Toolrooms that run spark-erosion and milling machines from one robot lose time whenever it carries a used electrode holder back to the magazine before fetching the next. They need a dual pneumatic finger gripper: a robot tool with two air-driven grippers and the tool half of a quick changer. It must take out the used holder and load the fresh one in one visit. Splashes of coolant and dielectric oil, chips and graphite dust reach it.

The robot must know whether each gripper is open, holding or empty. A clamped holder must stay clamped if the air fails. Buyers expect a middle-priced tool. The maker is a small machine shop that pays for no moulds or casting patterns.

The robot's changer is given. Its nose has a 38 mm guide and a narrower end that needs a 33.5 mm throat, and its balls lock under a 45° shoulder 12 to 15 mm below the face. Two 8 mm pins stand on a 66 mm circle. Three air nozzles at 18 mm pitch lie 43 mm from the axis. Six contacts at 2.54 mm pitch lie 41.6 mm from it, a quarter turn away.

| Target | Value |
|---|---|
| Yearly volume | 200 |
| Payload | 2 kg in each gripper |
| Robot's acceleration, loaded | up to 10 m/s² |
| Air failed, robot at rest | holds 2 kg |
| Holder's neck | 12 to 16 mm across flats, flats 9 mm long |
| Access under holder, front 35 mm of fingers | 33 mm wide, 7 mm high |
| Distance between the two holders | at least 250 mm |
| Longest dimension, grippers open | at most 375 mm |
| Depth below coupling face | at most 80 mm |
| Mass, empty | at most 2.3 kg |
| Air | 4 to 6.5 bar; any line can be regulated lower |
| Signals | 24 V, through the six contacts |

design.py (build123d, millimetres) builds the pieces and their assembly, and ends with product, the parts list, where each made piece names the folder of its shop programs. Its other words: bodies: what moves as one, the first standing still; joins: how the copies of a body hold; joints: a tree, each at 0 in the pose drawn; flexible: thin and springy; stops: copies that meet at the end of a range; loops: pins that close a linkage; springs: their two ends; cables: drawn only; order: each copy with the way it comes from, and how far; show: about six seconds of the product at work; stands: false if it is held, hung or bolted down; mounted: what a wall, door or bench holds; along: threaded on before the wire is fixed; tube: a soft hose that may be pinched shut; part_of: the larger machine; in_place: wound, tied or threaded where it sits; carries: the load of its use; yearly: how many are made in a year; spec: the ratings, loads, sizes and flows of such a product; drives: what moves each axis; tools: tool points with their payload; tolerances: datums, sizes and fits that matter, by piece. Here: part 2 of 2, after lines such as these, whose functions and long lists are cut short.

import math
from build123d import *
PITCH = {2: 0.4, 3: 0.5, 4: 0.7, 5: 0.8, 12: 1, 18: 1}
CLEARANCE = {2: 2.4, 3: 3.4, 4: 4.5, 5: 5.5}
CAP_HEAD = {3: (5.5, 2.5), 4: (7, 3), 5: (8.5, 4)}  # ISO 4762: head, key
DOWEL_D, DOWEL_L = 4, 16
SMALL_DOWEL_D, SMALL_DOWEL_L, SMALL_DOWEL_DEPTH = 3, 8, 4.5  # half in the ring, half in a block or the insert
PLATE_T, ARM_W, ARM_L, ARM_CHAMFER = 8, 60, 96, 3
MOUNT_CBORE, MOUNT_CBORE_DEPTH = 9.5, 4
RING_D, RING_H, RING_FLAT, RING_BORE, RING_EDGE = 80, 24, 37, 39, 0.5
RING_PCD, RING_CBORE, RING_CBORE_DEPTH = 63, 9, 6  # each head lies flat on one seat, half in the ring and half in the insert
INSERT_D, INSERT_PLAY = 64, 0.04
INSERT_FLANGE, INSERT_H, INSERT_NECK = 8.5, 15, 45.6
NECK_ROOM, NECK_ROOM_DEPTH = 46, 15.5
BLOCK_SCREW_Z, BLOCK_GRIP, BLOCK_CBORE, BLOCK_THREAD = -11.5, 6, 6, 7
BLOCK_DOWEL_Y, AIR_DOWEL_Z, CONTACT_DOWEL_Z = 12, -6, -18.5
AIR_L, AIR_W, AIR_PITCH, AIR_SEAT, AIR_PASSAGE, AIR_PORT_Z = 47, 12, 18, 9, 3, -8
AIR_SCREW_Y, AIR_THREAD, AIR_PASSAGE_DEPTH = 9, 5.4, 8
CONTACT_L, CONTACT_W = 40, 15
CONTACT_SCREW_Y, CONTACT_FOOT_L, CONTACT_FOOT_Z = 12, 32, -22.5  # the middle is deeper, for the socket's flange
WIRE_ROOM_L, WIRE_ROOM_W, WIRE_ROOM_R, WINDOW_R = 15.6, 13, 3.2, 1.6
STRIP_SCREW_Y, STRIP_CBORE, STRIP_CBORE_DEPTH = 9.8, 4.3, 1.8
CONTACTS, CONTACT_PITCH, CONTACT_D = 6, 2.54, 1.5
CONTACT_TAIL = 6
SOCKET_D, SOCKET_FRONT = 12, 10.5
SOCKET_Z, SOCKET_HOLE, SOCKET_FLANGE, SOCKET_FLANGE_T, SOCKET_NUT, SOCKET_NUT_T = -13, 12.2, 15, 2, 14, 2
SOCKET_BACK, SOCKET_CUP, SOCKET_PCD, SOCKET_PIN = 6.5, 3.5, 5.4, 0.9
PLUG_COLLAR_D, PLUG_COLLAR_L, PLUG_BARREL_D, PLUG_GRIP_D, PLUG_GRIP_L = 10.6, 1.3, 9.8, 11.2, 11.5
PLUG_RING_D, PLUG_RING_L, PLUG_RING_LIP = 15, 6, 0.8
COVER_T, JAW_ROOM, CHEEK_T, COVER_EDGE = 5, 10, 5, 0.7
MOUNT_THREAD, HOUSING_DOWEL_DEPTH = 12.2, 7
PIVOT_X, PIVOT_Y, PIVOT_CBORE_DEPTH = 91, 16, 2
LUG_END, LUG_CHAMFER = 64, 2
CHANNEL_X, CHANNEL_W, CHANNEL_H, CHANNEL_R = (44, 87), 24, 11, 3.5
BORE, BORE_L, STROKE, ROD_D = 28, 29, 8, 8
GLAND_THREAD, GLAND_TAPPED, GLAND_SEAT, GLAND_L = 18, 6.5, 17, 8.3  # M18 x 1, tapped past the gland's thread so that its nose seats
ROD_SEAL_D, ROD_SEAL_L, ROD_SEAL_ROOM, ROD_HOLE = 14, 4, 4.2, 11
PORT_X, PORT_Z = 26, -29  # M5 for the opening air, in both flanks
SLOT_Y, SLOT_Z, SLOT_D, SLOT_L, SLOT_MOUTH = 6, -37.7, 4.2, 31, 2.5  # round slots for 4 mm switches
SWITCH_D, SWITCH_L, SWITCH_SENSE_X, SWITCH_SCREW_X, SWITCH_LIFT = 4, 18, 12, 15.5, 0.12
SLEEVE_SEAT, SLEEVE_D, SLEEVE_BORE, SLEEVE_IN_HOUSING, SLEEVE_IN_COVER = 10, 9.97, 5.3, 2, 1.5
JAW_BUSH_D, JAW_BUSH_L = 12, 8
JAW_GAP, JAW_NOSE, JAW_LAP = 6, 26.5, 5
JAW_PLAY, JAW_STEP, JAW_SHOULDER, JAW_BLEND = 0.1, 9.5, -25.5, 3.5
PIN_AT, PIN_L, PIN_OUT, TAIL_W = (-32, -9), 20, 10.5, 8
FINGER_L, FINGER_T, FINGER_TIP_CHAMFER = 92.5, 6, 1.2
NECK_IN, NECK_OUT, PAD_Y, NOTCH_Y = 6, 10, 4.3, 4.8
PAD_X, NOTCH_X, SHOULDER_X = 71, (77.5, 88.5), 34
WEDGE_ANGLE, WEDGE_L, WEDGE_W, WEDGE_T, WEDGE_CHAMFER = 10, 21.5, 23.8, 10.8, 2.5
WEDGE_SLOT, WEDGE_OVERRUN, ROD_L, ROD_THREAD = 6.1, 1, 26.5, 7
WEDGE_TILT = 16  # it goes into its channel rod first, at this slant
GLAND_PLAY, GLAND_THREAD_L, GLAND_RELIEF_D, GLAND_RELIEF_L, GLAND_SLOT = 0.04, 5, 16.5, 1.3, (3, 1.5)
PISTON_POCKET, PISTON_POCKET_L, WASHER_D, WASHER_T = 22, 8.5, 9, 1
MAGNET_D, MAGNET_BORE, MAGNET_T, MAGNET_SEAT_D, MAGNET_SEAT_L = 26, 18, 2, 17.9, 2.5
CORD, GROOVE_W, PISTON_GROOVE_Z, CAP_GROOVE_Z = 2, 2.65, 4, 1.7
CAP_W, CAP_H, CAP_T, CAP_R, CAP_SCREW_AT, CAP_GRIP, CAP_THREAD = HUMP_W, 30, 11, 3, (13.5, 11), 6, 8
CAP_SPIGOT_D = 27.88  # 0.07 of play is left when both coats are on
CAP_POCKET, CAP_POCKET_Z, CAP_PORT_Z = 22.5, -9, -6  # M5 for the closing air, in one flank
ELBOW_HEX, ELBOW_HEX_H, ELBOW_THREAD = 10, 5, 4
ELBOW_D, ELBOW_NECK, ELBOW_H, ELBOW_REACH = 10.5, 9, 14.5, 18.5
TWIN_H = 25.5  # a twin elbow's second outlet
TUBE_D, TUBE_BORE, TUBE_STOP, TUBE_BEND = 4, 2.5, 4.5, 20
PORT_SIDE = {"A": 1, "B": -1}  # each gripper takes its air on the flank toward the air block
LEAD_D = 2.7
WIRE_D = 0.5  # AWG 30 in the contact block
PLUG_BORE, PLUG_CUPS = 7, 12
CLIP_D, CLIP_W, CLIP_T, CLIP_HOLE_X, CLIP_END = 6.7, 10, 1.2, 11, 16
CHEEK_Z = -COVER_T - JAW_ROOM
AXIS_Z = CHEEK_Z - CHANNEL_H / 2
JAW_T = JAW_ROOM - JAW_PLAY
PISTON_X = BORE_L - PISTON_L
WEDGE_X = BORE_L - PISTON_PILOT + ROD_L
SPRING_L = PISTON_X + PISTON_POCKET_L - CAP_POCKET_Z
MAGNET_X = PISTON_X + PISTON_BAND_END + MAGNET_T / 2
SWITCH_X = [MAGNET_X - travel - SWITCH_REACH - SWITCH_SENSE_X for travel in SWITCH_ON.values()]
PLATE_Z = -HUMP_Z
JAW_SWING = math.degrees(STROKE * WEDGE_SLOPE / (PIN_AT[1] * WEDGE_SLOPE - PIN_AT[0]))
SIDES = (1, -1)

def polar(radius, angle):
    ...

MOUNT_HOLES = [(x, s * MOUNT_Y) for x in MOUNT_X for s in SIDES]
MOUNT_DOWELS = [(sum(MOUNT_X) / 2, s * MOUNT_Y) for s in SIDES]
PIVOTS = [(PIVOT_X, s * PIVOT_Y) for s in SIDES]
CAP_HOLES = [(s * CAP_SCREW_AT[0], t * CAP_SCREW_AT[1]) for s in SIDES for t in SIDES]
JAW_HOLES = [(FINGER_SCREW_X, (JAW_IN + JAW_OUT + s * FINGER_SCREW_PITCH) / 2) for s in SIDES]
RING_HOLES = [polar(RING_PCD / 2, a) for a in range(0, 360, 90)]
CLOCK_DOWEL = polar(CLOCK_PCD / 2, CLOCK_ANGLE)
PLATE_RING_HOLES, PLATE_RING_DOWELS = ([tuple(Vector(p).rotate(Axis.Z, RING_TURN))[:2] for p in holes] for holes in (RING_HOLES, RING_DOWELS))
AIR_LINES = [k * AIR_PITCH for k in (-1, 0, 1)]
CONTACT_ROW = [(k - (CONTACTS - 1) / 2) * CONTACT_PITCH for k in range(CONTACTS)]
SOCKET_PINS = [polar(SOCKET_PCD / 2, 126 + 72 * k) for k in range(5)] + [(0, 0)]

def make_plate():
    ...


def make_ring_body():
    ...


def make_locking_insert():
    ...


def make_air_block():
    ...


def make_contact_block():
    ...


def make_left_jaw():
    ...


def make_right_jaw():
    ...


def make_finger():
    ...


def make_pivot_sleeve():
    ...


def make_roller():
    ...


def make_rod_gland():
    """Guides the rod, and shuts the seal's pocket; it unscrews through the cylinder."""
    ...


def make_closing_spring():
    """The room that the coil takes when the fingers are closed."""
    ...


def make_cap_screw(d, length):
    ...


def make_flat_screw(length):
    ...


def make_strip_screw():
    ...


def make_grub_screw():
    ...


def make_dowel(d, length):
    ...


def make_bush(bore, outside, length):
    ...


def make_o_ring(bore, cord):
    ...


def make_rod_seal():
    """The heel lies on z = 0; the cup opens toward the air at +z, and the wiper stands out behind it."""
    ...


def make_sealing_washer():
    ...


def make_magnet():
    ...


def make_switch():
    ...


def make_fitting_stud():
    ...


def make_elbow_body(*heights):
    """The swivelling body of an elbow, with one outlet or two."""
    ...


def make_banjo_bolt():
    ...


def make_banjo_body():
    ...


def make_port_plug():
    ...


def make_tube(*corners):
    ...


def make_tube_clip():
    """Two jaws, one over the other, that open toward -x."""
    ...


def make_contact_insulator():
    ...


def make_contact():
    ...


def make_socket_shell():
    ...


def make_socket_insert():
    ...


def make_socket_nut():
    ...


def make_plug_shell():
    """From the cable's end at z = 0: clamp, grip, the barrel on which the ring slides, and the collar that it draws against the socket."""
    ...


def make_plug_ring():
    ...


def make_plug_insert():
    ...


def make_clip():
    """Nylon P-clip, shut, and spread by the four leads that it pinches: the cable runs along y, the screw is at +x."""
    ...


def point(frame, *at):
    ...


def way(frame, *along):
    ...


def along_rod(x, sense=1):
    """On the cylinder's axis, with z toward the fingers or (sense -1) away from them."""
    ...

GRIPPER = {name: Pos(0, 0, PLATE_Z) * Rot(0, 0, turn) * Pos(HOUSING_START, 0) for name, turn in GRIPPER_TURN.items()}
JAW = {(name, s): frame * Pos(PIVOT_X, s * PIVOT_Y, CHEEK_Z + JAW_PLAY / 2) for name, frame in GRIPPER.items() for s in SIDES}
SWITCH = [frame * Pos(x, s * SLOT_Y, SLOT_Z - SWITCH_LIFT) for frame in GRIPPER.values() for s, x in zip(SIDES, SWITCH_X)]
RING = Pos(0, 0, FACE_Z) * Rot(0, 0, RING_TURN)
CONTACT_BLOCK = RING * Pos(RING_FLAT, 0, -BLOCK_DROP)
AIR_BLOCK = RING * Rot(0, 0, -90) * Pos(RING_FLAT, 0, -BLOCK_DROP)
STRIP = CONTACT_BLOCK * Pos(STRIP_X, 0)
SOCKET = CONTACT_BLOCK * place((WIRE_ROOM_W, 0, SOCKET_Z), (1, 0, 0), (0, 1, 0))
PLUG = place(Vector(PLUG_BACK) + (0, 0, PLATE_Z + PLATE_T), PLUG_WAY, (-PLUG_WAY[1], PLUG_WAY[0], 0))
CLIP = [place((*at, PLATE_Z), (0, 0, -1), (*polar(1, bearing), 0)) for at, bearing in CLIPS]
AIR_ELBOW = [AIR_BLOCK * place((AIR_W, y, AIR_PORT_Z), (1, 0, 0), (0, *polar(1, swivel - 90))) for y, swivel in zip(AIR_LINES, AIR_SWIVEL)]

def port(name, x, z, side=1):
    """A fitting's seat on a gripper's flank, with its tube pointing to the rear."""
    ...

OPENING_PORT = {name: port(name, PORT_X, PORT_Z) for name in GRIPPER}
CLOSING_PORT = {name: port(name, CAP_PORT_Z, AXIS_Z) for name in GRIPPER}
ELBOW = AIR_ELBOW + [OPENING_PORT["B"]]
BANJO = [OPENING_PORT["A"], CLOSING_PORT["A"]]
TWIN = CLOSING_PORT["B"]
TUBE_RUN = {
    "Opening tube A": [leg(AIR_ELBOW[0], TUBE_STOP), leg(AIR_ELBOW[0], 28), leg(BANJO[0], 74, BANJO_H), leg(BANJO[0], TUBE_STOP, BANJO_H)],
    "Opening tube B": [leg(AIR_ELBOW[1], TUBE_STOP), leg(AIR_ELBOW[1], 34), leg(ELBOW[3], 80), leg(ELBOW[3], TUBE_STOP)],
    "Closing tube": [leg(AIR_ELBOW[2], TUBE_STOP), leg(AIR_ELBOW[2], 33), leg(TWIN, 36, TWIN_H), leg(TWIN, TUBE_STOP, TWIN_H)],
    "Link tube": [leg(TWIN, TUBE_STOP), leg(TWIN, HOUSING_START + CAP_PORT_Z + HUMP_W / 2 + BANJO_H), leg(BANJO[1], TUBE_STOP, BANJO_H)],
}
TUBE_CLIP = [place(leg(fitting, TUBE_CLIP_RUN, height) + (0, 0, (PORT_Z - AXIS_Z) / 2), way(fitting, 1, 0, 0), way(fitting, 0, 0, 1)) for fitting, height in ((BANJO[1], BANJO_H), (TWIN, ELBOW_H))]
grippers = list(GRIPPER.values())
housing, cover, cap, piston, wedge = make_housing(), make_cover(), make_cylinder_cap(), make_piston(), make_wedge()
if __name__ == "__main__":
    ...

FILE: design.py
    left_jaw, right_jaw, finger, sleeve, spring = make_left_jaw(), make_right_jaw(), make_finger(), make_pivot_sleeve(), make_closing_spring()
    m5x25, m5x20, m4x10, m3x12 = make_cap_screw(5, 25), make_cap_screw(5, 20), make_cap_screw(4, 10), make_cap_screw(3, 12)
    finger_screw, strip_screw, grub_screw, washer = make_flat_screw(10), make_strip_screw(), make_grub_screw(), make_sealing_washer()
    dowel, small_dowel, drive_pin = make_dowel(DOWEL_D, DOWEL_L), make_dowel(SMALL_DOWEL_D, SMALL_DOWEL_L), make_dowel(DOWEL_D, PIN_L)
    jaw_bush, gland, roller = make_bush(SLEEVE_SEAT, JAW_BUSH_D, JAW_BUSH_L), make_rod_gland(), make_roller()
    o_ring, rod_seal, magnet, switch = make_o_ring(BORE - 2 * CORD, CORD), make_rod_seal(), make_magnet(), make_switch()
    stud, elbow_body, banjo_bolt, banjo_body, port_plug = make_fitting_stud(), make_elbow_body(ELBOW_H), make_banjo_bolt(), make_banjo_body(), make_port_plug()
    contact, clip, tube_clip = make_contact(), make_clip(), make_tube_clip()
    outward = Rot(0, 90, 0)
    assembly = Compound(children=[
        Pos(0, 0, PLATE_Z) * make_plate(),  # Plate-1
        RING * make_ring_body(),  # Ring body-1
        RING * make_locking_insert(),  # Locking insert-1
        *[RING * Pos(x, y, -RING_CBORE_DEPTH) * m5x25 for x, y in RING_HOLES],  # Ring screw
        *[Pos(x, y, PLATE_Z + 0.5) * dowel for x, y in PLATE_RING_DOWELS],  # Ring dowel
        RING * Pos(*CLOCK_DOWEL, -INSERT_FLANGE - SMALL_DOWEL_L / 2) * small_dowel,  # Insert dowel-1
        *[block * Pos(-SMALL_DOWEL_L / 2, s * BLOCK_DOWEL_Y, z) * outward * small_dowel for block, z in ((AIR_BLOCK, AIR_DOWEL_Z), (CONTACT_BLOCK, CONTACT_DOWEL_Z)) for s in SIDES],  # Block dowel
        AIR_BLOCK * make_air_block(),  # Air block-1
        CONTACT_BLOCK * make_contact_block(),  # Contact block-1
        *[block * Pos(BLOCK_GRIP, s * y, BLOCK_SCREW_Z) * outward * m3x12 for block, y in ((AIR_BLOCK, AIR_SCREW_Y), (CONTACT_BLOCK, CONTACT_SCREW_Y)) for s in SIDES],  # Block screw
        STRIP * make_contact_insulator(),  # Contact insulator-1
        *[STRIP * Pos(0, y) * contact for y in CONTACT_ROW],  # Contact pin
        *[STRIP * Pos(0, s * STRIP_SCREW_Y, -STRIP_CBORE_DEPTH) * strip_screw for s in SIDES],  # Insulator screw
        SOCKET * make_socket_shell(),  # Socket shell-1
        SOCKET * make_socket_insert(),  # Socket insert-1
        SOCKET * Pos(0, 0, CONTACT_W - WIRE_ROOM_W) * make_socket_nut(),  # Socket nut-1
        PLUG * make_plug_shell(),  # Plug shell-1
        PLUG * Pos(0, 0, PLUG_GRIP_L) * make_plug_ring(),  # Plug ring-1
        PLUG * make_plug_insert(),  # Plug insert-1
        *[g * housing for g in grippers],  # Housing
        *[g * cover for g in grippers],  # Cover
        *[g * Pos(x, y, PLATE_T - MOUNT_CBORE_DEPTH) * m5x20 for g in grippers for x, y in MOUNT_HOLES],  # Plate screw
        *[g * Pos(x, y, -COVER_T - HOUSING_DOWEL_DEPTH) * dowel for g in grippers for x, y in MOUNT_DOWELS],  # Housing dowel
        *[g * Pos(x, y, -PIVOT_CBORE_DEPTH) * m5x25 for g in grippers for x, y in PIVOTS],  # Pivot screw
        *[g * Pos(x, y, CHEEK_Z - SLEEVE_IN_HOUSING) * sleeve for g in grippers for x, y in PIVOTS],  # Pivot sleeve
        *[JAW[name, 1] * left_jaw for name in GRIPPER],  # Left jaw
        *[JAW[name, -1] * right_jaw for name in GRIPPER],  # Right jaw
        *[jaw * Pos(0, 0, (JAW_T - JAW_BUSH_L) / 2) * jaw_bush for jaw in JAW.values()],  # Pivot bush
        *[jaw * Pos(PIN_AT[0], s * PIN_AT[1], PIN_L - PIN_OUT) * Rot(180, 0, 0) * drive_pin for (_, s), jaw in JAW.items()],  # Drive pin
        *[g * Pos(PIVOT_X + PIN_AT[0], s * (PIVOT_Y + PIN_AT[1]), AXIS_Z - WEDGE_T / 2) * roller for g in grippers for s in SIDES],  # Roller
        *[jaw * Pos(JAW_STEP, -s * PIVOT_Y, JAW_LAP - FINGER_T / 2) * Rot(90 - 90 * s, 0, 0) * finger for (_, s), jaw in JAW.items()],  # Finger
        *[jaw * Pos(x, s * y, JAW_T) * finger_screw for (_, s), jaw in JAW.items() for x, y in JAW_HOLES],  # Finger screw
        *[g * Pos(WEDGE_X, 0, AXIS_Z) * wedge for g in grippers],  # Wedge
        *[g * along_rod(PISTON_X) * piston for g in grippers],  # Piston
        *[g * along_rod(PISTON_X + PISTON_POCKET_L, -1) * washer for g in grippers],  # Sealing washer
        *[g * along_rod(PISTON_X + PISTON_POCKET_L - WASHER_T, -1) * m4x10 for g in grippers],  # Piston screw
        *[g * along_rod(PISTON_X + PISTON_GROOVE_Z + GROOVE_W / 2) * o_ring for g in grippers],  # Piston seal
        *[g * along_rod(MAGNET_X - MAGNET_T / 2) * magnet for g in grippers],  # Piston magnet
        *[g * along_rod(BORE_L) * gland for g in grippers],  # Rod gland
        *[g * along_rod(BORE_L + GLAND_L + ROD_SEAL_ROOM, -1) * rod_seal for g in grippers],  # Rod seal
        *[g * along_rod(CAP_POCKET_Z) * spring for g in grippers],  # Closing spring
        *[g * along_rod(0) * Rot(0, 0, 90 - 90 * PORT_SIDE[name]) * cap for name, g in GRIPPER.items()],  # Cylinder cap
        *[g * along_rod(CAP_GROOVE_Z + GROOVE_W / 2) * o_ring for g in grippers],  # Cap seal
        *[g * along_rod(-CAP_GRIP, -1) * Pos(x, y) * m3x12 for g in grippers for x, y in CAP_HOLES],  # Cap screw
        *[frame * switch for frame in SWITCH],  # Magnetic switch
        *[frame * Pos(SWITCH_SCREW_X, 0, SLOT_D / 2 + SWITCH_LIFT - 4) * Rot(180, 0, 0) * grub_screw for frame in SWITCH],  # Switch grub screw
        *[frame * stud for frame in ELBOW],  # Elbow stud
        *[frame * elbow_body for frame in ELBOW],  # Elbow body
        TWIN * stud,  # Twin elbow stud-1
        TWIN * make_elbow_body(ELBOW_H, TWIN_H),  # Twin elbow body-1
        *[frame * banjo_bolt for frame in BANJO],  # Banjo bolt
        *[frame * banjo_body for frame in BANJO],  # Banjo body
        *[port(name, PORT_X, PORT_Z, -1) * port_plug for name in GRIPPER],  # Port plug
        Location() * make_tube(*TUBE_RUN["Opening tube A"]),  # Opening tube A-1
        Location() * make_tube(*TUBE_RUN["Opening tube B"]),  # Opening tube B-1
        Location() * make_tube(*TUBE_RUN["Closing tube"]),  # Closing tube-1
        Location() * make_tube(*TUBE_RUN["Link tube"]),  # Link tube-1
        *[frame * tube_clip for frame in TUBE_CLIP],  # Tube clip
        *[frame * clip for frame in CLIP],  # Lead clip
        *[frame * Pos(CLIP_HOLE_X, 0, 2 * CLIP_T) * m4x10 for frame in CLIP],  # Clip screw
    ])


# The product

def xyz(vector):
    return [round(v, 4) for v in vector]


def copies(piece, *numbers):
    return [f"{piece}-{n}" for n in numbers]


def made(folder, material, finish):
    return {"folder": folder, "material": material, "finish": finish}


def thread(male, d, start, end):
    return [{"male": male, "d": d, "pitch": PITCH[d], "from": start, "to": end}]


def screw(name):
    return {"bought": name, "finish": "blackened steel"}


def hardened_pin(d, length, grams):
    return {"bought": f"hardened dowel pin {d} m6 x {length}, steel, ISO 8734", "material": "hardened steel, 60 HRC", "finish": "ground steel", "grams": grams}


def fitting(kind, grams):
    name = f"one-touch swivel {kind}, M5 with sealing washer to 4 mm air tube, 10 bar"
    return ({"bought": name, "material": "brass", "finish": "brass", "grams": 3.6, "threads": thread(True, 5, [0, 0, 0], [0, 0, -ELBOW_THREAD])},
            {"bought": name, "material": "pbt", "finish": "black plastic", "grams": grams})


def put(names, frame=Location(), side=(0, 0, 1), travel=40):
    return {"put": names, "from": xyz(way(frame, *side)), "travel": travel}


def held(datums, faces, *rounds, place=0.02):
    return {"general": "ISO 2768-mK", "datums": [xyz(p) for p in datums], "features": [*[{"at": xyz(p), "place": place} for p in faces], *rounds]}


def jaw_names(name):
    """For each jaw of a gripper: its side, the name of its body and joint, its copy, and the number of its finger, bush and pin."""
    n = list(GRIPPER).index(name) + 1
    return [(s, f"{hand.lower()} jaw {name}", f"{hand} jaw-{n}", 2 * n - (s > 0)) for s, hand in zip(SIDES, ("Left", "Right"))]


def gripper_steps(name, n):
    g, rear, below, pair = GRIPPER[name], (-1, 0, 0), (0, 0, -1), (2 * n - 1, 2 * n)
    opening, closing = {"A": (["Banjo bolt-1", "Banjo body-1"], ["Banjo bolt-2", "Banjo body-2"]), "B": (["Elbow stud-4", "Elbow body-4"], ["Twin elbow stud-1", "Twin elbow body-1"])}[name]
    wall, (run_x, run_z) = (BORE_L + GLAND_L + ROD_SEAL_ROOM + CHANNEL_X[0]) / 2, polar(CHANNEL_X[0] - WEDGE_X + ROD_L + 2, WEDGE_TILT)
    return [
        *[{"group": body, "steps": [{"put": [jaw]}, put([f"Pivot bush-{k}"], g, below), put([f"Drive pin-{k}"], g, below), put([f"Finger-{k}"], g, below),
                                    put(copies("Finger screw", 2 * k - 1, 2 * k))]} for _, body, jaw, k in jaw_names(name)],
        {"group": f"piston {name}", "steps": [{"put": [f"Piston-{n}"]}, put([f"Piston magnet-{n}"], g, (1, 0, 0)), put([f"Piston seal-{n}"], g, rear)]},
        {"group": f"cap {name}", "steps": [{"put": [f"Cylinder cap-{n}"]}, put([f"Cap seal-{n}"], g, (1, 0, 0)), put(closing, CLOSING_PORT[name])]},
        {"group": f"gripper {name}", "steps": [  # bore, seals, rod, channel, slots, rollers, pins and cheeks are greased as they go in
            {"put": [f"Housing-{n}"]},
            {"put": [f"Wedge-{n}"], "turn": {"at": xyz(point(g, wall, 0, AXIS_Z)), "axis": xyz(way(g, 0, -1, 0)), "angle": WEDGE_TILT}, "path": [xyz(way(g, run_x, 0, run_z)), [0, 0, 40]]},
            put([f"Rod seal-{n}"], g, rear, 60),
            put([f"Rod gland-{n}"], g, rear, 60),
            put([f"@piston {name}"], g, rear, 60),
            put([f"Sealing washer-{n}"], g, rear, 60),
            put([f"Piston screw-{n}"], g, rear, 60),
            put([f"Closing spring-{n}"], g, rear),
            put([f"@cap {name}"], g, rear),  # an arbor press holds it down against the spring until its screws are in
            put(copies("Cap screw", *range(4 * n - 3, 4 * n + 1)), g, rear),
            put(copies("Pivot sleeve", *pair) + copies("Housing dowel", *pair) + copies("Roller", *pair)),
            *[put([f"@{body}"]) for _, body, _, _ in jaw_names(name)],
            put([f"Cover-{n}"]),
            put(copies("Pivot screw", *pair)),
            put(copies("Magnetic switch", *pair), g, rear),
            put(copies("Switch grub screw", *pair), g, below),
            put(opening, OPENING_PORT[name]),
            put([f"Port plug-{n}"], g, (0, -PORT_SIDE[name], 0))]},
    ]


def run(points):
    """A cable's way on the frame; a point is a place, or a place and the cable's direction there."""
    places = [p[0] if isinstance(p, tuple) else p for p in points]
    ways = [p[1] if isinstance(p, tuple) else (places[k + 1] - places[k]).normalized() + (places[k] - places[k - 1]).normalized() for k, p in enumerate(points)]
    return [["frame", xyz(p), xyz(w.normalized())] for p, w in zip(places, ways)]


def switch_lead(k, before, after):
    """From a switch through both clips into the plug; the points between are measured from the middle of the plate's top."""
    top, (across, up) = Vector(0, 0, PLATE_Z + PLATE_T), polar(CLIP_D / 2 - LEAD_D / 2 - 0.05, CLIP_ENTRY[k])
    in_clips = [(point(frame, across, y, CLIP_D / 2 + CLIP_T + up), way(frame, 0, -1, 0)) for frame in CLIP for y in (CLIP_W / 2, -CLIP_W / 2)]
    in_plug = [(point(PLUG, *polar(PLUG_BORE / 2 - LEAD_D / 2 - 0.15, PLUG_ENTRY[k]), z), way(PLUG, 0, 0, 1)) for z in (0, PLUG_CUPS)]
    in_slot = [(point(SWITCH[k], x, 0, 0), way(SWITCH[k], -1, 0, 0)) for x in (0, -SWITCH_X[k % 2] - CAP_T / 2)]
    return {"d": LEAD_D, "finish": "#b4b4b0 plastic", "through": run([*in_slot, *[top + p for p in before], *in_clips, *[top + p for p in after], *in_plug])}


def contact_wire(y, pin, loop):
    """From a cup of the socket to a contact's tail, by a loop that lets the strip come out of its pocket with its wires on."""
    cup = (point(SOCKET, *SOCKET_PINS[pin], -SOCKET_BACK - SOCKET_CUP), way(SOCKET, 0, 0, -1))
    tail = (point(STRIP, 0, y, -CONTACT_TAIL), way(STRIP, 0, 0, 1))
    return {"d": WIRE_D, "finish": "red plastic", "through": run([cup, *[point(CONTACT_BLOCK, *p) for p in loop], tail])}


WIRE_WAYS = [  # for each contact: its pin of the socket, and its loop in the block
    (2, [(0.6, -1.2, -16.9), (1.8, -4.5, -20.1), (5.7, -7.1, -17.1)]),
    (0, [(0.8, -3.9, -18.4), (3.1, -6.5, -19.1), (5.5, -6.8, -15)]),
    (1, [(0.5, -3.4, -15.4), (1.7, -5.3, -18.4), (5.1, -6.2, -17.2)]),
    (3, [(0.5, 3.3, -15.5), (1.8, 5.1, -18.6), (5.2, 6.1, -17.4)]),
    (4, [(0.7, 2.7, -18.4), (3.6, 5.3, -20.1), (5.1, 7.3, -16.2)]),
    (5, [(0.6, 0.7, -14.7), (2.8, 3.1, -20.3), (5.8, 6.9, -17.2)]),
]
CLIP_ENTRY, PLUG_ENTRY = (45, 135, -45, -135), (90, 0, 180, -90)
LEAD_WAYS = [  # from switch to clip, and on to the plug with the length that it needs to reach the socket
    ([(-15.5, -7.5, -44), (-10.5, -9.5, -38), (-8.5, -21, -18.5)], [(30, 13.5, -15.5), (44, 14, -18), (58.5, -3.5, -17.5), (70.5, -7.5, -15), (81.5, 1, -10.5)]),
    ([(-13, 1, -42.5), (-11.5, -11, -26), (-7.5, -18, -16.5)], [(22.5, 21.5, -17), (38, 26, -17.5), (55, 11.5, -14), (65, 10, -10.5), (80.5, 10.5, -10)]),
    ([(-7.5, 12.5, -43.5), (-14, -0.5, -27), (-15, -16, -15)], [(30.5, 13, -10.5), (42.5, 14, -10.5), (58, -6.5, -9.5), (71.5, -6.5, -7.5), (85.5, 1, -9.5)]),
    ([(3, 12.5, -44), (-6.5, 0.5, -32.5), (-12.5, -12, -16)], [(27, 15.5, -12), (42.5, 16.5, -15), (58, -2, -13), (68.5, -3, -11.5), (81, 4, -12.5)]),
]
ALUMINIUM, STAINLESS = "aluminium 6061-T6", "stainless steel 420"
BLACK, SATIN = "#2b2b2e anodised aluminium", "stainless steel"
GX_SOCKET, GX_PLUG = "GX12-6 panel socket with flange, M12x1, 125 V, 3 A", "GX12-6 cable plug, 125 V, 3 A"
CONTACT_STRIP = "spring contact strip, 6 gold-plated pins at 2.54 with solder cups, moulded in LCP with screw ears, 2 A"
DOWEL, SMALL_DOWEL = hardened_pin(DOWEL_D, DOWEL_L, 1.58), hardened_pin(SMALL_DOWEL_D, SMALL_DOWEL_L, 0.44)
CLOSING_BAR, CLOSING_FORCE, PEAK_FORCE, FINGER_FORCE = 3, 310, 370, 180
TUBE_ENDS = [("Elbow body-1", "Banjo body-1"), ("Elbow body-2", "Elbow body-4"), ("Elbow body-3", "Twin elbow body-1"), ("Twin elbow body-1", "Banjo body-2")]
NUMBER = {name: k + 1 for k, name in enumerate(GRIPPER)}
SLEEVE_BEARS, HEAD_BEARS = (SLEEVE_SEAT + CLEARANCE[5]) / 4, (CAP_HEAD[5][0] + CLEARANCE[5]) / 4
NOTCH_AT = (PIVOT_X + JAW_STEP + sum(NOTCH_X) / 2, NOTCH_Y, CHEEK_Z + JAW_LAP - FINGER_T / 2)

product = {
    "name": "Dual pneumatic finger gripper",
    "yearly": 200,
    "part_of": "robot that loads electrodes and pallets",
    "stands": False,
    "mounted": ["Locking insert-1", "Ring body-1"],
    "pieces": {
        "Plate": made("plate", ALUMINIUM, "aluminium"),
        "Ring body": made("ring_body", ALUMINIUM, "#8c8c8a anodised aluminium"),
        "Locking insert": made("locking_insert", STAINLESS, SATIN),
        "Air block": made("air_block", ALUMINIUM, BLACK),
        "Contact block": made("contact_block", ALUMINIUM, BLACK),
        # Only threads, dowel holes and seats are masked; bore and cheek keep the hard coat, and the bore is polished to Ra 0.4 after it
        "Housing": {**made("housing", ALUMINIUM, BLACK), "threads": thread(False, GLAND_THREAD, [BORE_L, 0, AXIS_Z], [BORE_L + GLAND_TAPPED, 0, AXIS_Z])},
        "Cover": made("cover", ALUMINIUM, BLACK),
        "Cylinder cap": made("cylinder_cap", ALUMINIUM, BLACK),
        "Piston": made("piston", ALUMINIUM, "#8c8c8a anodised aluminium"),
        "Wedge": made("wedge", "case-hardening steel 16MnCr5", "hard chrome"),
        "Rod gland": {**made("rod_gland", "phosphor bronze", "bronze"), "threads": thread(True, GLAND_THREAD, [0, 0, 0], [0, 0, GLAND_THREAD_L])},
        "Closing spring": made("closing_spring", "spring steel", "steel"),
        "Pivot sleeve": made("pivot_sleeve", STAINLESS, SATIN),
        "Roller": made("roller", STAINLESS, SATIN),
        "Left jaw": made("left_jaw", STAINLESS, SATIN),
        "Right jaw": made("right_jaw", STAINLESS, SATIN),
        "Finger": made("finger", STAINLESS, SATIN),
        # The glands, the socket's nut and every screw but the switches' go in with medium thread lock: M5 at 6 N m, the fingers' at 3, the piston's at 2, M3 at 1.3; those on plastic only snug.
        "Ring screw": screw("ISO4762 M5x25"),
        "Pivot screw": screw("ISO4762 M5x25"),
        "Plate screw": screw("ISO4762 M5x20"),
        "Clip screw": screw("ISO4762 M4x10"),
        "Block screw": screw("ISO4762 M3x12"),
        "Cap screw": screw("ISO4762 M3x12"),
        "Insulator screw": screw("ISO7045 M2x5"),
        "Switch grub screw": screw("ISO4026 M2x4"),
        "Finger screw": {"bought": "countersunk socket screw DIN 7991 M4x10, 10.9, with thread lock", "material": "steel", "finish": "#55565a steel", "grams": 1.1, "threads": thread(True, 4, [0, 0, -2.1], [0, 0, -10])},
        "Piston screw": screw("ISO4762 M4x10"),
        "Ring dowel": DOWEL,
        "Housing dowel": DOWEL,
        "Insert dowel": SMALL_DOWEL,
        "Block dowel": SMALL_DOWEL,
        "Drive pin": hardened_pin(DOWEL_D, PIN_L, 1.97),
        "Pivot bush": {"bought": "wrapped composite bush 10 x 12 x 8", "material": "mild steel strip with sintered bronze and PTFE lining", "finish": "tin-plated steel", "grams": 2.1},
        "Piston seal": {"bought": "ORING 24x2", "material": "rubber NBR"},
        "Cap seal": {"bought": "ORING 24x2", "material": "rubber NBR"},
        "Rod seal": {"bought": "pneumatic rod seal with wiper lip 8 x 14 x 4, u-cup, nitrile, 10 bar", "material": "rubber NBR", "finish": "black rubber", "grams": 0.4},
        "Sealing washer": {"bought": "bonded seal M4, 4.6 x 9 x 1, steel with a nitrile lip", "material": "steel", "finish": "zinc steel", "grams": 0.3},
        "Piston magnet": {"bought": "cylinder ring magnet 26 x 18 x 2, bonded ferrite, Br 0.25 T, magnetised along", "material": "bonded ferrite", "finish": "dark grey", "grams": 2},
        "Magnetic switch": {"bought": "magnetic cylinder position sensor for a 4 mm round slot, on at 2.8 mT, PNP, 24 V DC, 10 mA, with lead", "material": "pbt", "finish": "black plastic", "grams": 0.6,
                            "threads": thread(False, 2, [SWITCH_SCREW_X, 0, -2.2], [SWITCH_SCREW_X, 0, 2])},
        "Contact insulator": {"bought": CONTACT_STRIP, "material": "LCP, glass filled", "finish": "black plastic", "grams": 0.7},
        "Contact pin": {"bought": CONTACT_STRIP, "material": "brass", "finish": "gold", "grams": 0.07},
        "Socket shell": {"bought": GX_SOCKET, "material": "zinc alloy, nickel plated", "finish": "nickel", "grams": 5.2, "threads": thread(True, SOCKET_D, [0, 0, 0], [0, 0, SOCKET_FRONT])},
        "Socket nut": {"bought": "panel nut M12x1, 14 across flats, 2 thick", "material": "brass, nickel plated", "finish": "nickel", "grams": 1, "threads": thread(False, SOCKET_D, [0, 0, 0], [0, 0, SOCKET_NUT_T])},
        "Socket insert": {"bought": GX_SOCKET, "material": "phenolic", "finish": "black plastic", "grams": 0.8},
        "Plug shell": {"bought": GX_PLUG, "material": "zinc alloy, nickel plated", "finish": "nickel", "grams": 7.9},
        "Plug ring": {"bought": GX_PLUG, "material": "zinc alloy, nickel plated", "finish": "nickel", "grams": 2.6, "threads": thread(False, SOCKET_D, [0, 0, PLUG_RING_LIP], [0, 0, PLUG_RING_L])},
        "Plug insert": {"bought": GX_PLUG, "material": "phenolic", "finish": "black plastic", "grams": 1.2},
        **dict(zip(("Elbow stud", "Elbow body"), fitting("elbow fitting, long neck", 2.6))),
        **dict(zip(("Twin elbow stud", "Twin elbow body"), fitting("twin elbow fitting, two outlets", 4.6))),
        **dict(zip(("Banjo bolt", "Banjo body"), fitting("banjo fitting", 1.8))),
        "Port plug": {"bought": "blanking plug M5 with sealing washer, hexagon socket 2.5, 10 bar", "material": "brass", "finish": "nickel", "grams": 1.5, "threads": thread(True, 5, [0, 0, 0], [0, 0, -ELBOW_THREAD])},
        **{name: {"bought": "polyurethane air tube 4 x 2.5, 10 bar, cut to length", "material": "TPU", "finish": "black plastic", "flexible": True, "tube": TUBE_D} for name in TUBE_RUN},
        "Tube clip": {"bought": "twin clip for two 4 mm air tubes, black", "material": "acetal", "finish": "black plastic", "grams": 0.2, "flexible": True},
        "Lead clip": {"bought": "nylon P-clip 6 mm, 10 wide, M4, black", "material": "pa6", "finish": "black plastic", "grams": 0.65, "flexible": True},
    },
    "bodies": {
        "frame": ["Plate-1"],
        **{f"piston {name}": [f"{piece}-{n}" for piece in ("Piston", "Wedge", "Piston screw", "Sealing washer", "Piston seal", "Piston magnet")] for name, n in NUMBER.items()},
        **{body: [jaw, f"Finger-{k}", f"Pivot bush-{k}", f"Drive pin-{k}", f"Roller-{k}", *copies("Finger screw", 2 * k - 1, 2 * k)] for name in GRIPPER for _, body, jaw, k in jaw_names(name)},
    },
    "joins": [
        *[[f"Ring dowel-{k}", "Plate-1", "press"] for k in (1, 2)],
        *[[dowel, "Ring body-1", "press"] for dowel in ["Insert dowel-1", *copies("Block dowel", 1, 2, 3, 4)]],
        *[[f"Piston magnet-{n}", f"Piston-{n}", "glue"] for n in NUMBER.values()],
        *[[f"Housing dowel-{k}", f"Housing-{(k + 1) // 2}", "press"] for k in range(1, 5)],
        *[[f"{piece}-{k}", jaw, "press"] for name in GRIPPER for _, _, jaw, k in jaw_names(name) for piece in ("Pivot bush", "Drive pin")],
        # A tube is pushed into its fitting, where a toothed collet holds it and a lip ring seals it
        *[[f"{tube}-1", end, "press"] for tube, ends in zip(TUBE_RUN, TUBE_ENDS) for end in ends],
        *[[f"Tube clip-{n}", f"{tube}-1", "clamp"] for name, n in NUMBER.items() for tube in (f"Opening tube {name}", "Link tube")],
    ],
    "joints": [
        *[{"name": f"piston {name}", "type": "slide", "on": "frame", "moves": f"piston {name}", "at": xyz(point(g, BORE_L, 0, AXIS_Z)), "axis": xyz(way(g, -1, 0, 0)), "range": [0, STROKE]}
          for name, g in GRIPPER.items()],
        *[{"name": body, "type": "hinge", "on": "frame", "moves": body, "at": xyz(point(JAW[name, s], 0, 0, JAW_T / 2)), "axis": [0, 0, s], "range": [0, round(JAW_SWING, 1)]}
          for name in GRIPPER for s, body, _, _ in jaw_names(name)],
    ],
    "loops": [{"between": [f"piston {name}", body], "type": "slot", "at": xyz(point(JAW[name, s], PIN_AT[0], s * PIN_AT[1], -PIN_OUT / 2)), "axis": [0, 0, 1],
               "along": xyz(way(g, *polar(1, -s * WEDGE_ANGLE), 0))} for name, g in GRIPPER.items() for s, body, _, _ in jaw_names(name)],
    "stops": [{"joint": f"piston {name}", "at": at, "between": [f"Piston-{n}", f"{piece}-{n}"]} for name, n in NUMBER.items() for at, piece in ((0, "Rod gland"), (STROKE, "Cylinder cap"))],
    "springs": [{"copy": f"Closing spring-{NUMBER[name]}", "from": ["frame", xyz(point(g, CAP_POCKET_Z, 0, AXIS_Z))], "to": [f"piston {name}", xyz(point(g, CAP_POCKET_Z + SPRING_L, 0, AXIS_Z))]}
                for name, g in GRIPPER.items()],

    # Bore 28, spring clamping with air to help: 126 N from the spring and 185 N from the closing line at 3 bar (246 N at 4 bar, its limit).
    # Less 25 N of seal drag, and with 0.1 of friction in the rollers, each finger presses with 180 N on a neck of 11 to 16: 54 N of hold by friction alone.
    # With the air gone each finger keeps 115 N or more (friction in the drive only adds to it), and the spring alone makes 65 N from open.
    # Opening, with the closing line vented: 226 N at 4 bar against the spring's 159 N, which leaves 42 N after the seals; at 6 bar, 155 N.
    "drives": [{"joint": f"piston {name}", "by": [f"Housing-{n}", f"Piston-{n}"], "rated": CLOSING_FORCE, "peak": PEAK_FORCE, "speed": 55, "brake": False} for name, n in NUMBER.items()],
    # The flats of the holder's spigot fill the notches, which place it along the fingers. It lies on both fingers of a gripper, though only one is named
    "tools": [{"on": f"Finger-{2 * NUMBER[name] - 1}", "at": xyz(point(g, *NOTCH_AT)), "payload_kg": 2} for name, g in GRIPPER.items()],
    # Air: the first two seats (4 to 6.5 bar) each open one gripper; the third (regulated to 3 bar) helps to clamp both, through the twin elbow.
    # The valves are in the cell. It vents the closing line while either gripper is open, when the other holds by its spring, and its stop circuit
    # vents the opening lines, so that a stop, a pulled tube or a loss of air leaves both grippers clamped.
    # Switches: 'clamped' is on from 0.6 to 7 of the piston's travel, and 'open' from 7 to the stop at 8. Empty fingers shut to 0, where both are off;
    # a neck of 12 to 16 halts the piston at 1 to 5.5, the fingers' flex included. Each is slid to its point with a holder in the fingers.
    # Rail: 24 V DC from the robot's I/O through the master, 50 mA. Contacts 1 and 2 are 24 V and 0 V, bridged in the plug to all four switches;
    # contacts 3 to 6 take A clamped, A open, B clamped and B open to the controller's inputs. Each switch has one three-core lead to the plug,
    # which screws onto the socket; six wires in the contact block join the socket to the contacts.
    "cables": [
        *[switch_lead(k, *ways) for k, ways in enumerate(LEAD_WAYS)],
        *[contact_wire(y, *wire) for y, wire in zip(CONTACT_ROW, WIRE_WAYS)],
    ],
    "order": [
        *[step for name, n in NUMBER.items() for step in gripper_steps(name, n)],
        # The wires are soldered to the socket on the bench, led up through the window, and soldered to the strip before it is laid in.
        {"group": "contact block", "steps": [{"put": ["Contact block-1"]}, put(["Socket shell-1", "Socket insert-1"], SOCKET, (0, 0, -1)), put(["Socket nut-1"], SOCKET),
                                             put(["Contact insulator-1", *copies("Contact pin", *range(1, CONTACTS + 1))]), put(copies("Insulator screw", 1, 2))]},
        {"group": "ring", "steps": [{"put": ["Ring body-1"]}, put(["Insert dowel-1"]), put(copies("Block dowel", 1, 2), AIR_BLOCK, (1, 0, 0)), put(copies("Block dowel", 3, 4), CONTACT_BLOCK, (1, 0, 0))]},
        {"put": ["Plate-1"]},
        put(copies("Ring dowel", 1, 2)),
        put(["@ring"]),
        put(["Locking insert-1"]),
        put(copies("Ring screw", 1, 2, 3, 4)),
        put(["Air block-1"], AIR_BLOCK, (1, 0, 0)),
        put(copies("Block screw", 1, 2), AIR_BLOCK, (1, 0, 0)),
        put(["@contact block"], CONTACT_BLOCK, (1, 0, 0)),
        put(copies("Block screw", 3, 4), CONTACT_BLOCK, (1, 0, 0)),
        *[put([f"Elbow stud-{k + 1}", f"Elbow body-{k + 1}"], frame) for k, frame in enumerate(AIR_ELBOW)],
        *[step for name, n in NUMBER.items() for step in (put([f"@gripper {name}"], side=(0, 0, -1)), put(copies("Plate screw", *range(4 * n - 3, 4 * n + 1))))],
        put(copies("Lead clip", 1, 2), side=(0, 0, -1)),
        put(copies("Clip screw", 1, 2), side=(0, 0, -1)),
        *[{"put": [f"{tube}-1"], "in_place": "threaded"} for tube in TUBE_RUN],  # cut, bent by hand and pushed in at both ends
        *[put([f"Tube clip-{k + 1}"], frame, (1, 0, 0)) for k, frame in enumerate(TUBE_CLIP)],
        put(["Plug shell-1", "Plug ring-1", "Plug insert-1"], PLUG),  # soldered to the leads and clamped on them, then screwed to the socket for work
    ],
    "show": [
        {"move": {"piston A": STROKE}, "seconds": 0.9},
        {"move": {"piston A": 0}, "seconds": 0.9},
        {"move": {"piston B": STROKE}, "seconds": 0.9},
        {"move": {"piston B": 0}, "seconds": 0.9},
        {"move": {"piston A": STROKE, "piston B": STROKE}, "seconds": 1.2},
        {"move": {"piston A": 0, "piston B": 0}, "seconds": 1.2},
    ],
    "tolerances": {  # the faces that set the jaws' play and the flush seats of the ring screws, the cylinder's fits, and the hole of the drive pin
        "Housing": held([(LUG_END / 2, 0, -COVER_T)], [(PIVOT_X, 0, CHEEK_Z), (PIVOT_X, PIVOT_Y + SLEEVE_BEARS, CHEEK_Z - SLEEVE_IN_HOUSING)], {"at": [BORE_L / 2, 0, AXIS_Z + BORE / 2], "size": "H8", "ra": 0.4}),
        "Cylinder cap": held([(CAP_SCREW_AT[0] + 2, 0, 0)], [], {"at": [CAP_SPIGOT_D / 2, 0, CAP_GROOVE_Z / 2], "size": "h8"}),
        "Cover": held([(LUG_END / 2, 0, -COVER_T)], [(PIVOT_X, PIVOT_Y + SLEEVE_BEARS, SLEEVE_IN_COVER - COVER_T)]),
        "Ring body": held([(*polar((RING_D + INSERT_D) / 4, 115), 0)], [(*polar((INSERT_D + NECK_ROOM) / 4, 115), -INSERT_FLANGE), (0, RING_PCD / 2 + HEAD_BEARS, -RING_CBORE_DEPTH)]),
        "Locking insert": held([(*polar((INSERT_D + NECK_ROOM) / 4, 115), -INSERT_FLANGE)], [(0, RING_PCD / 2 - HEAD_BEARS, -RING_CBORE_DEPTH)], place=0.01),
        **{jaw: {"general": "ISO 2768-mK", "features": [{"at": [PIN_AT[0], s * PIN_AT[1], JAW_T / 2], "size": "H5"}]} for s, jaw in zip(SIDES, ("Left jaw", "Right jaw"))},
    },
    "carries": [{"on": copies("Finger", 2 * n - 1, 2 * n), "newtons": 20} for n in NUMBER.values()],
    "spec": {
        "grams": 1900,
        "volts": 24,
        "loads": [{"in": f"Housing-{n}", "bar": 6.5} for n in NUMBER.values()],
        "work": [{"drive": f"piston {name}", "by": "fluid", "out": f"left jaw {name}", "travel": round(JAW_SWING, 1), "newtons": FINGER_FORCE * (NOTCH_AT[0] - PIVOT_X), "rated": CLOSING_FORCE} for name in GRIPPER],
        "flows": [{"of": "air", "bar": bar, "in": xyz(point(AIR_BLOCK, AIR_W / 2, AIR_LINES[seat], -4)), "out": xyz(point(ports[name], 0, 0, -ELBOW_THREAD - 1)), "bore": 2}
                  for seat, name, ports, bar in ((0, "A", OPENING_PORT, 6), (1, "B", OPENING_PORT, 6), (2, "A", CLOSING_PORT, CLOSING_BAR), (2, "B", CLOSING_PORT, CLOSING_BAR))],
    },
}
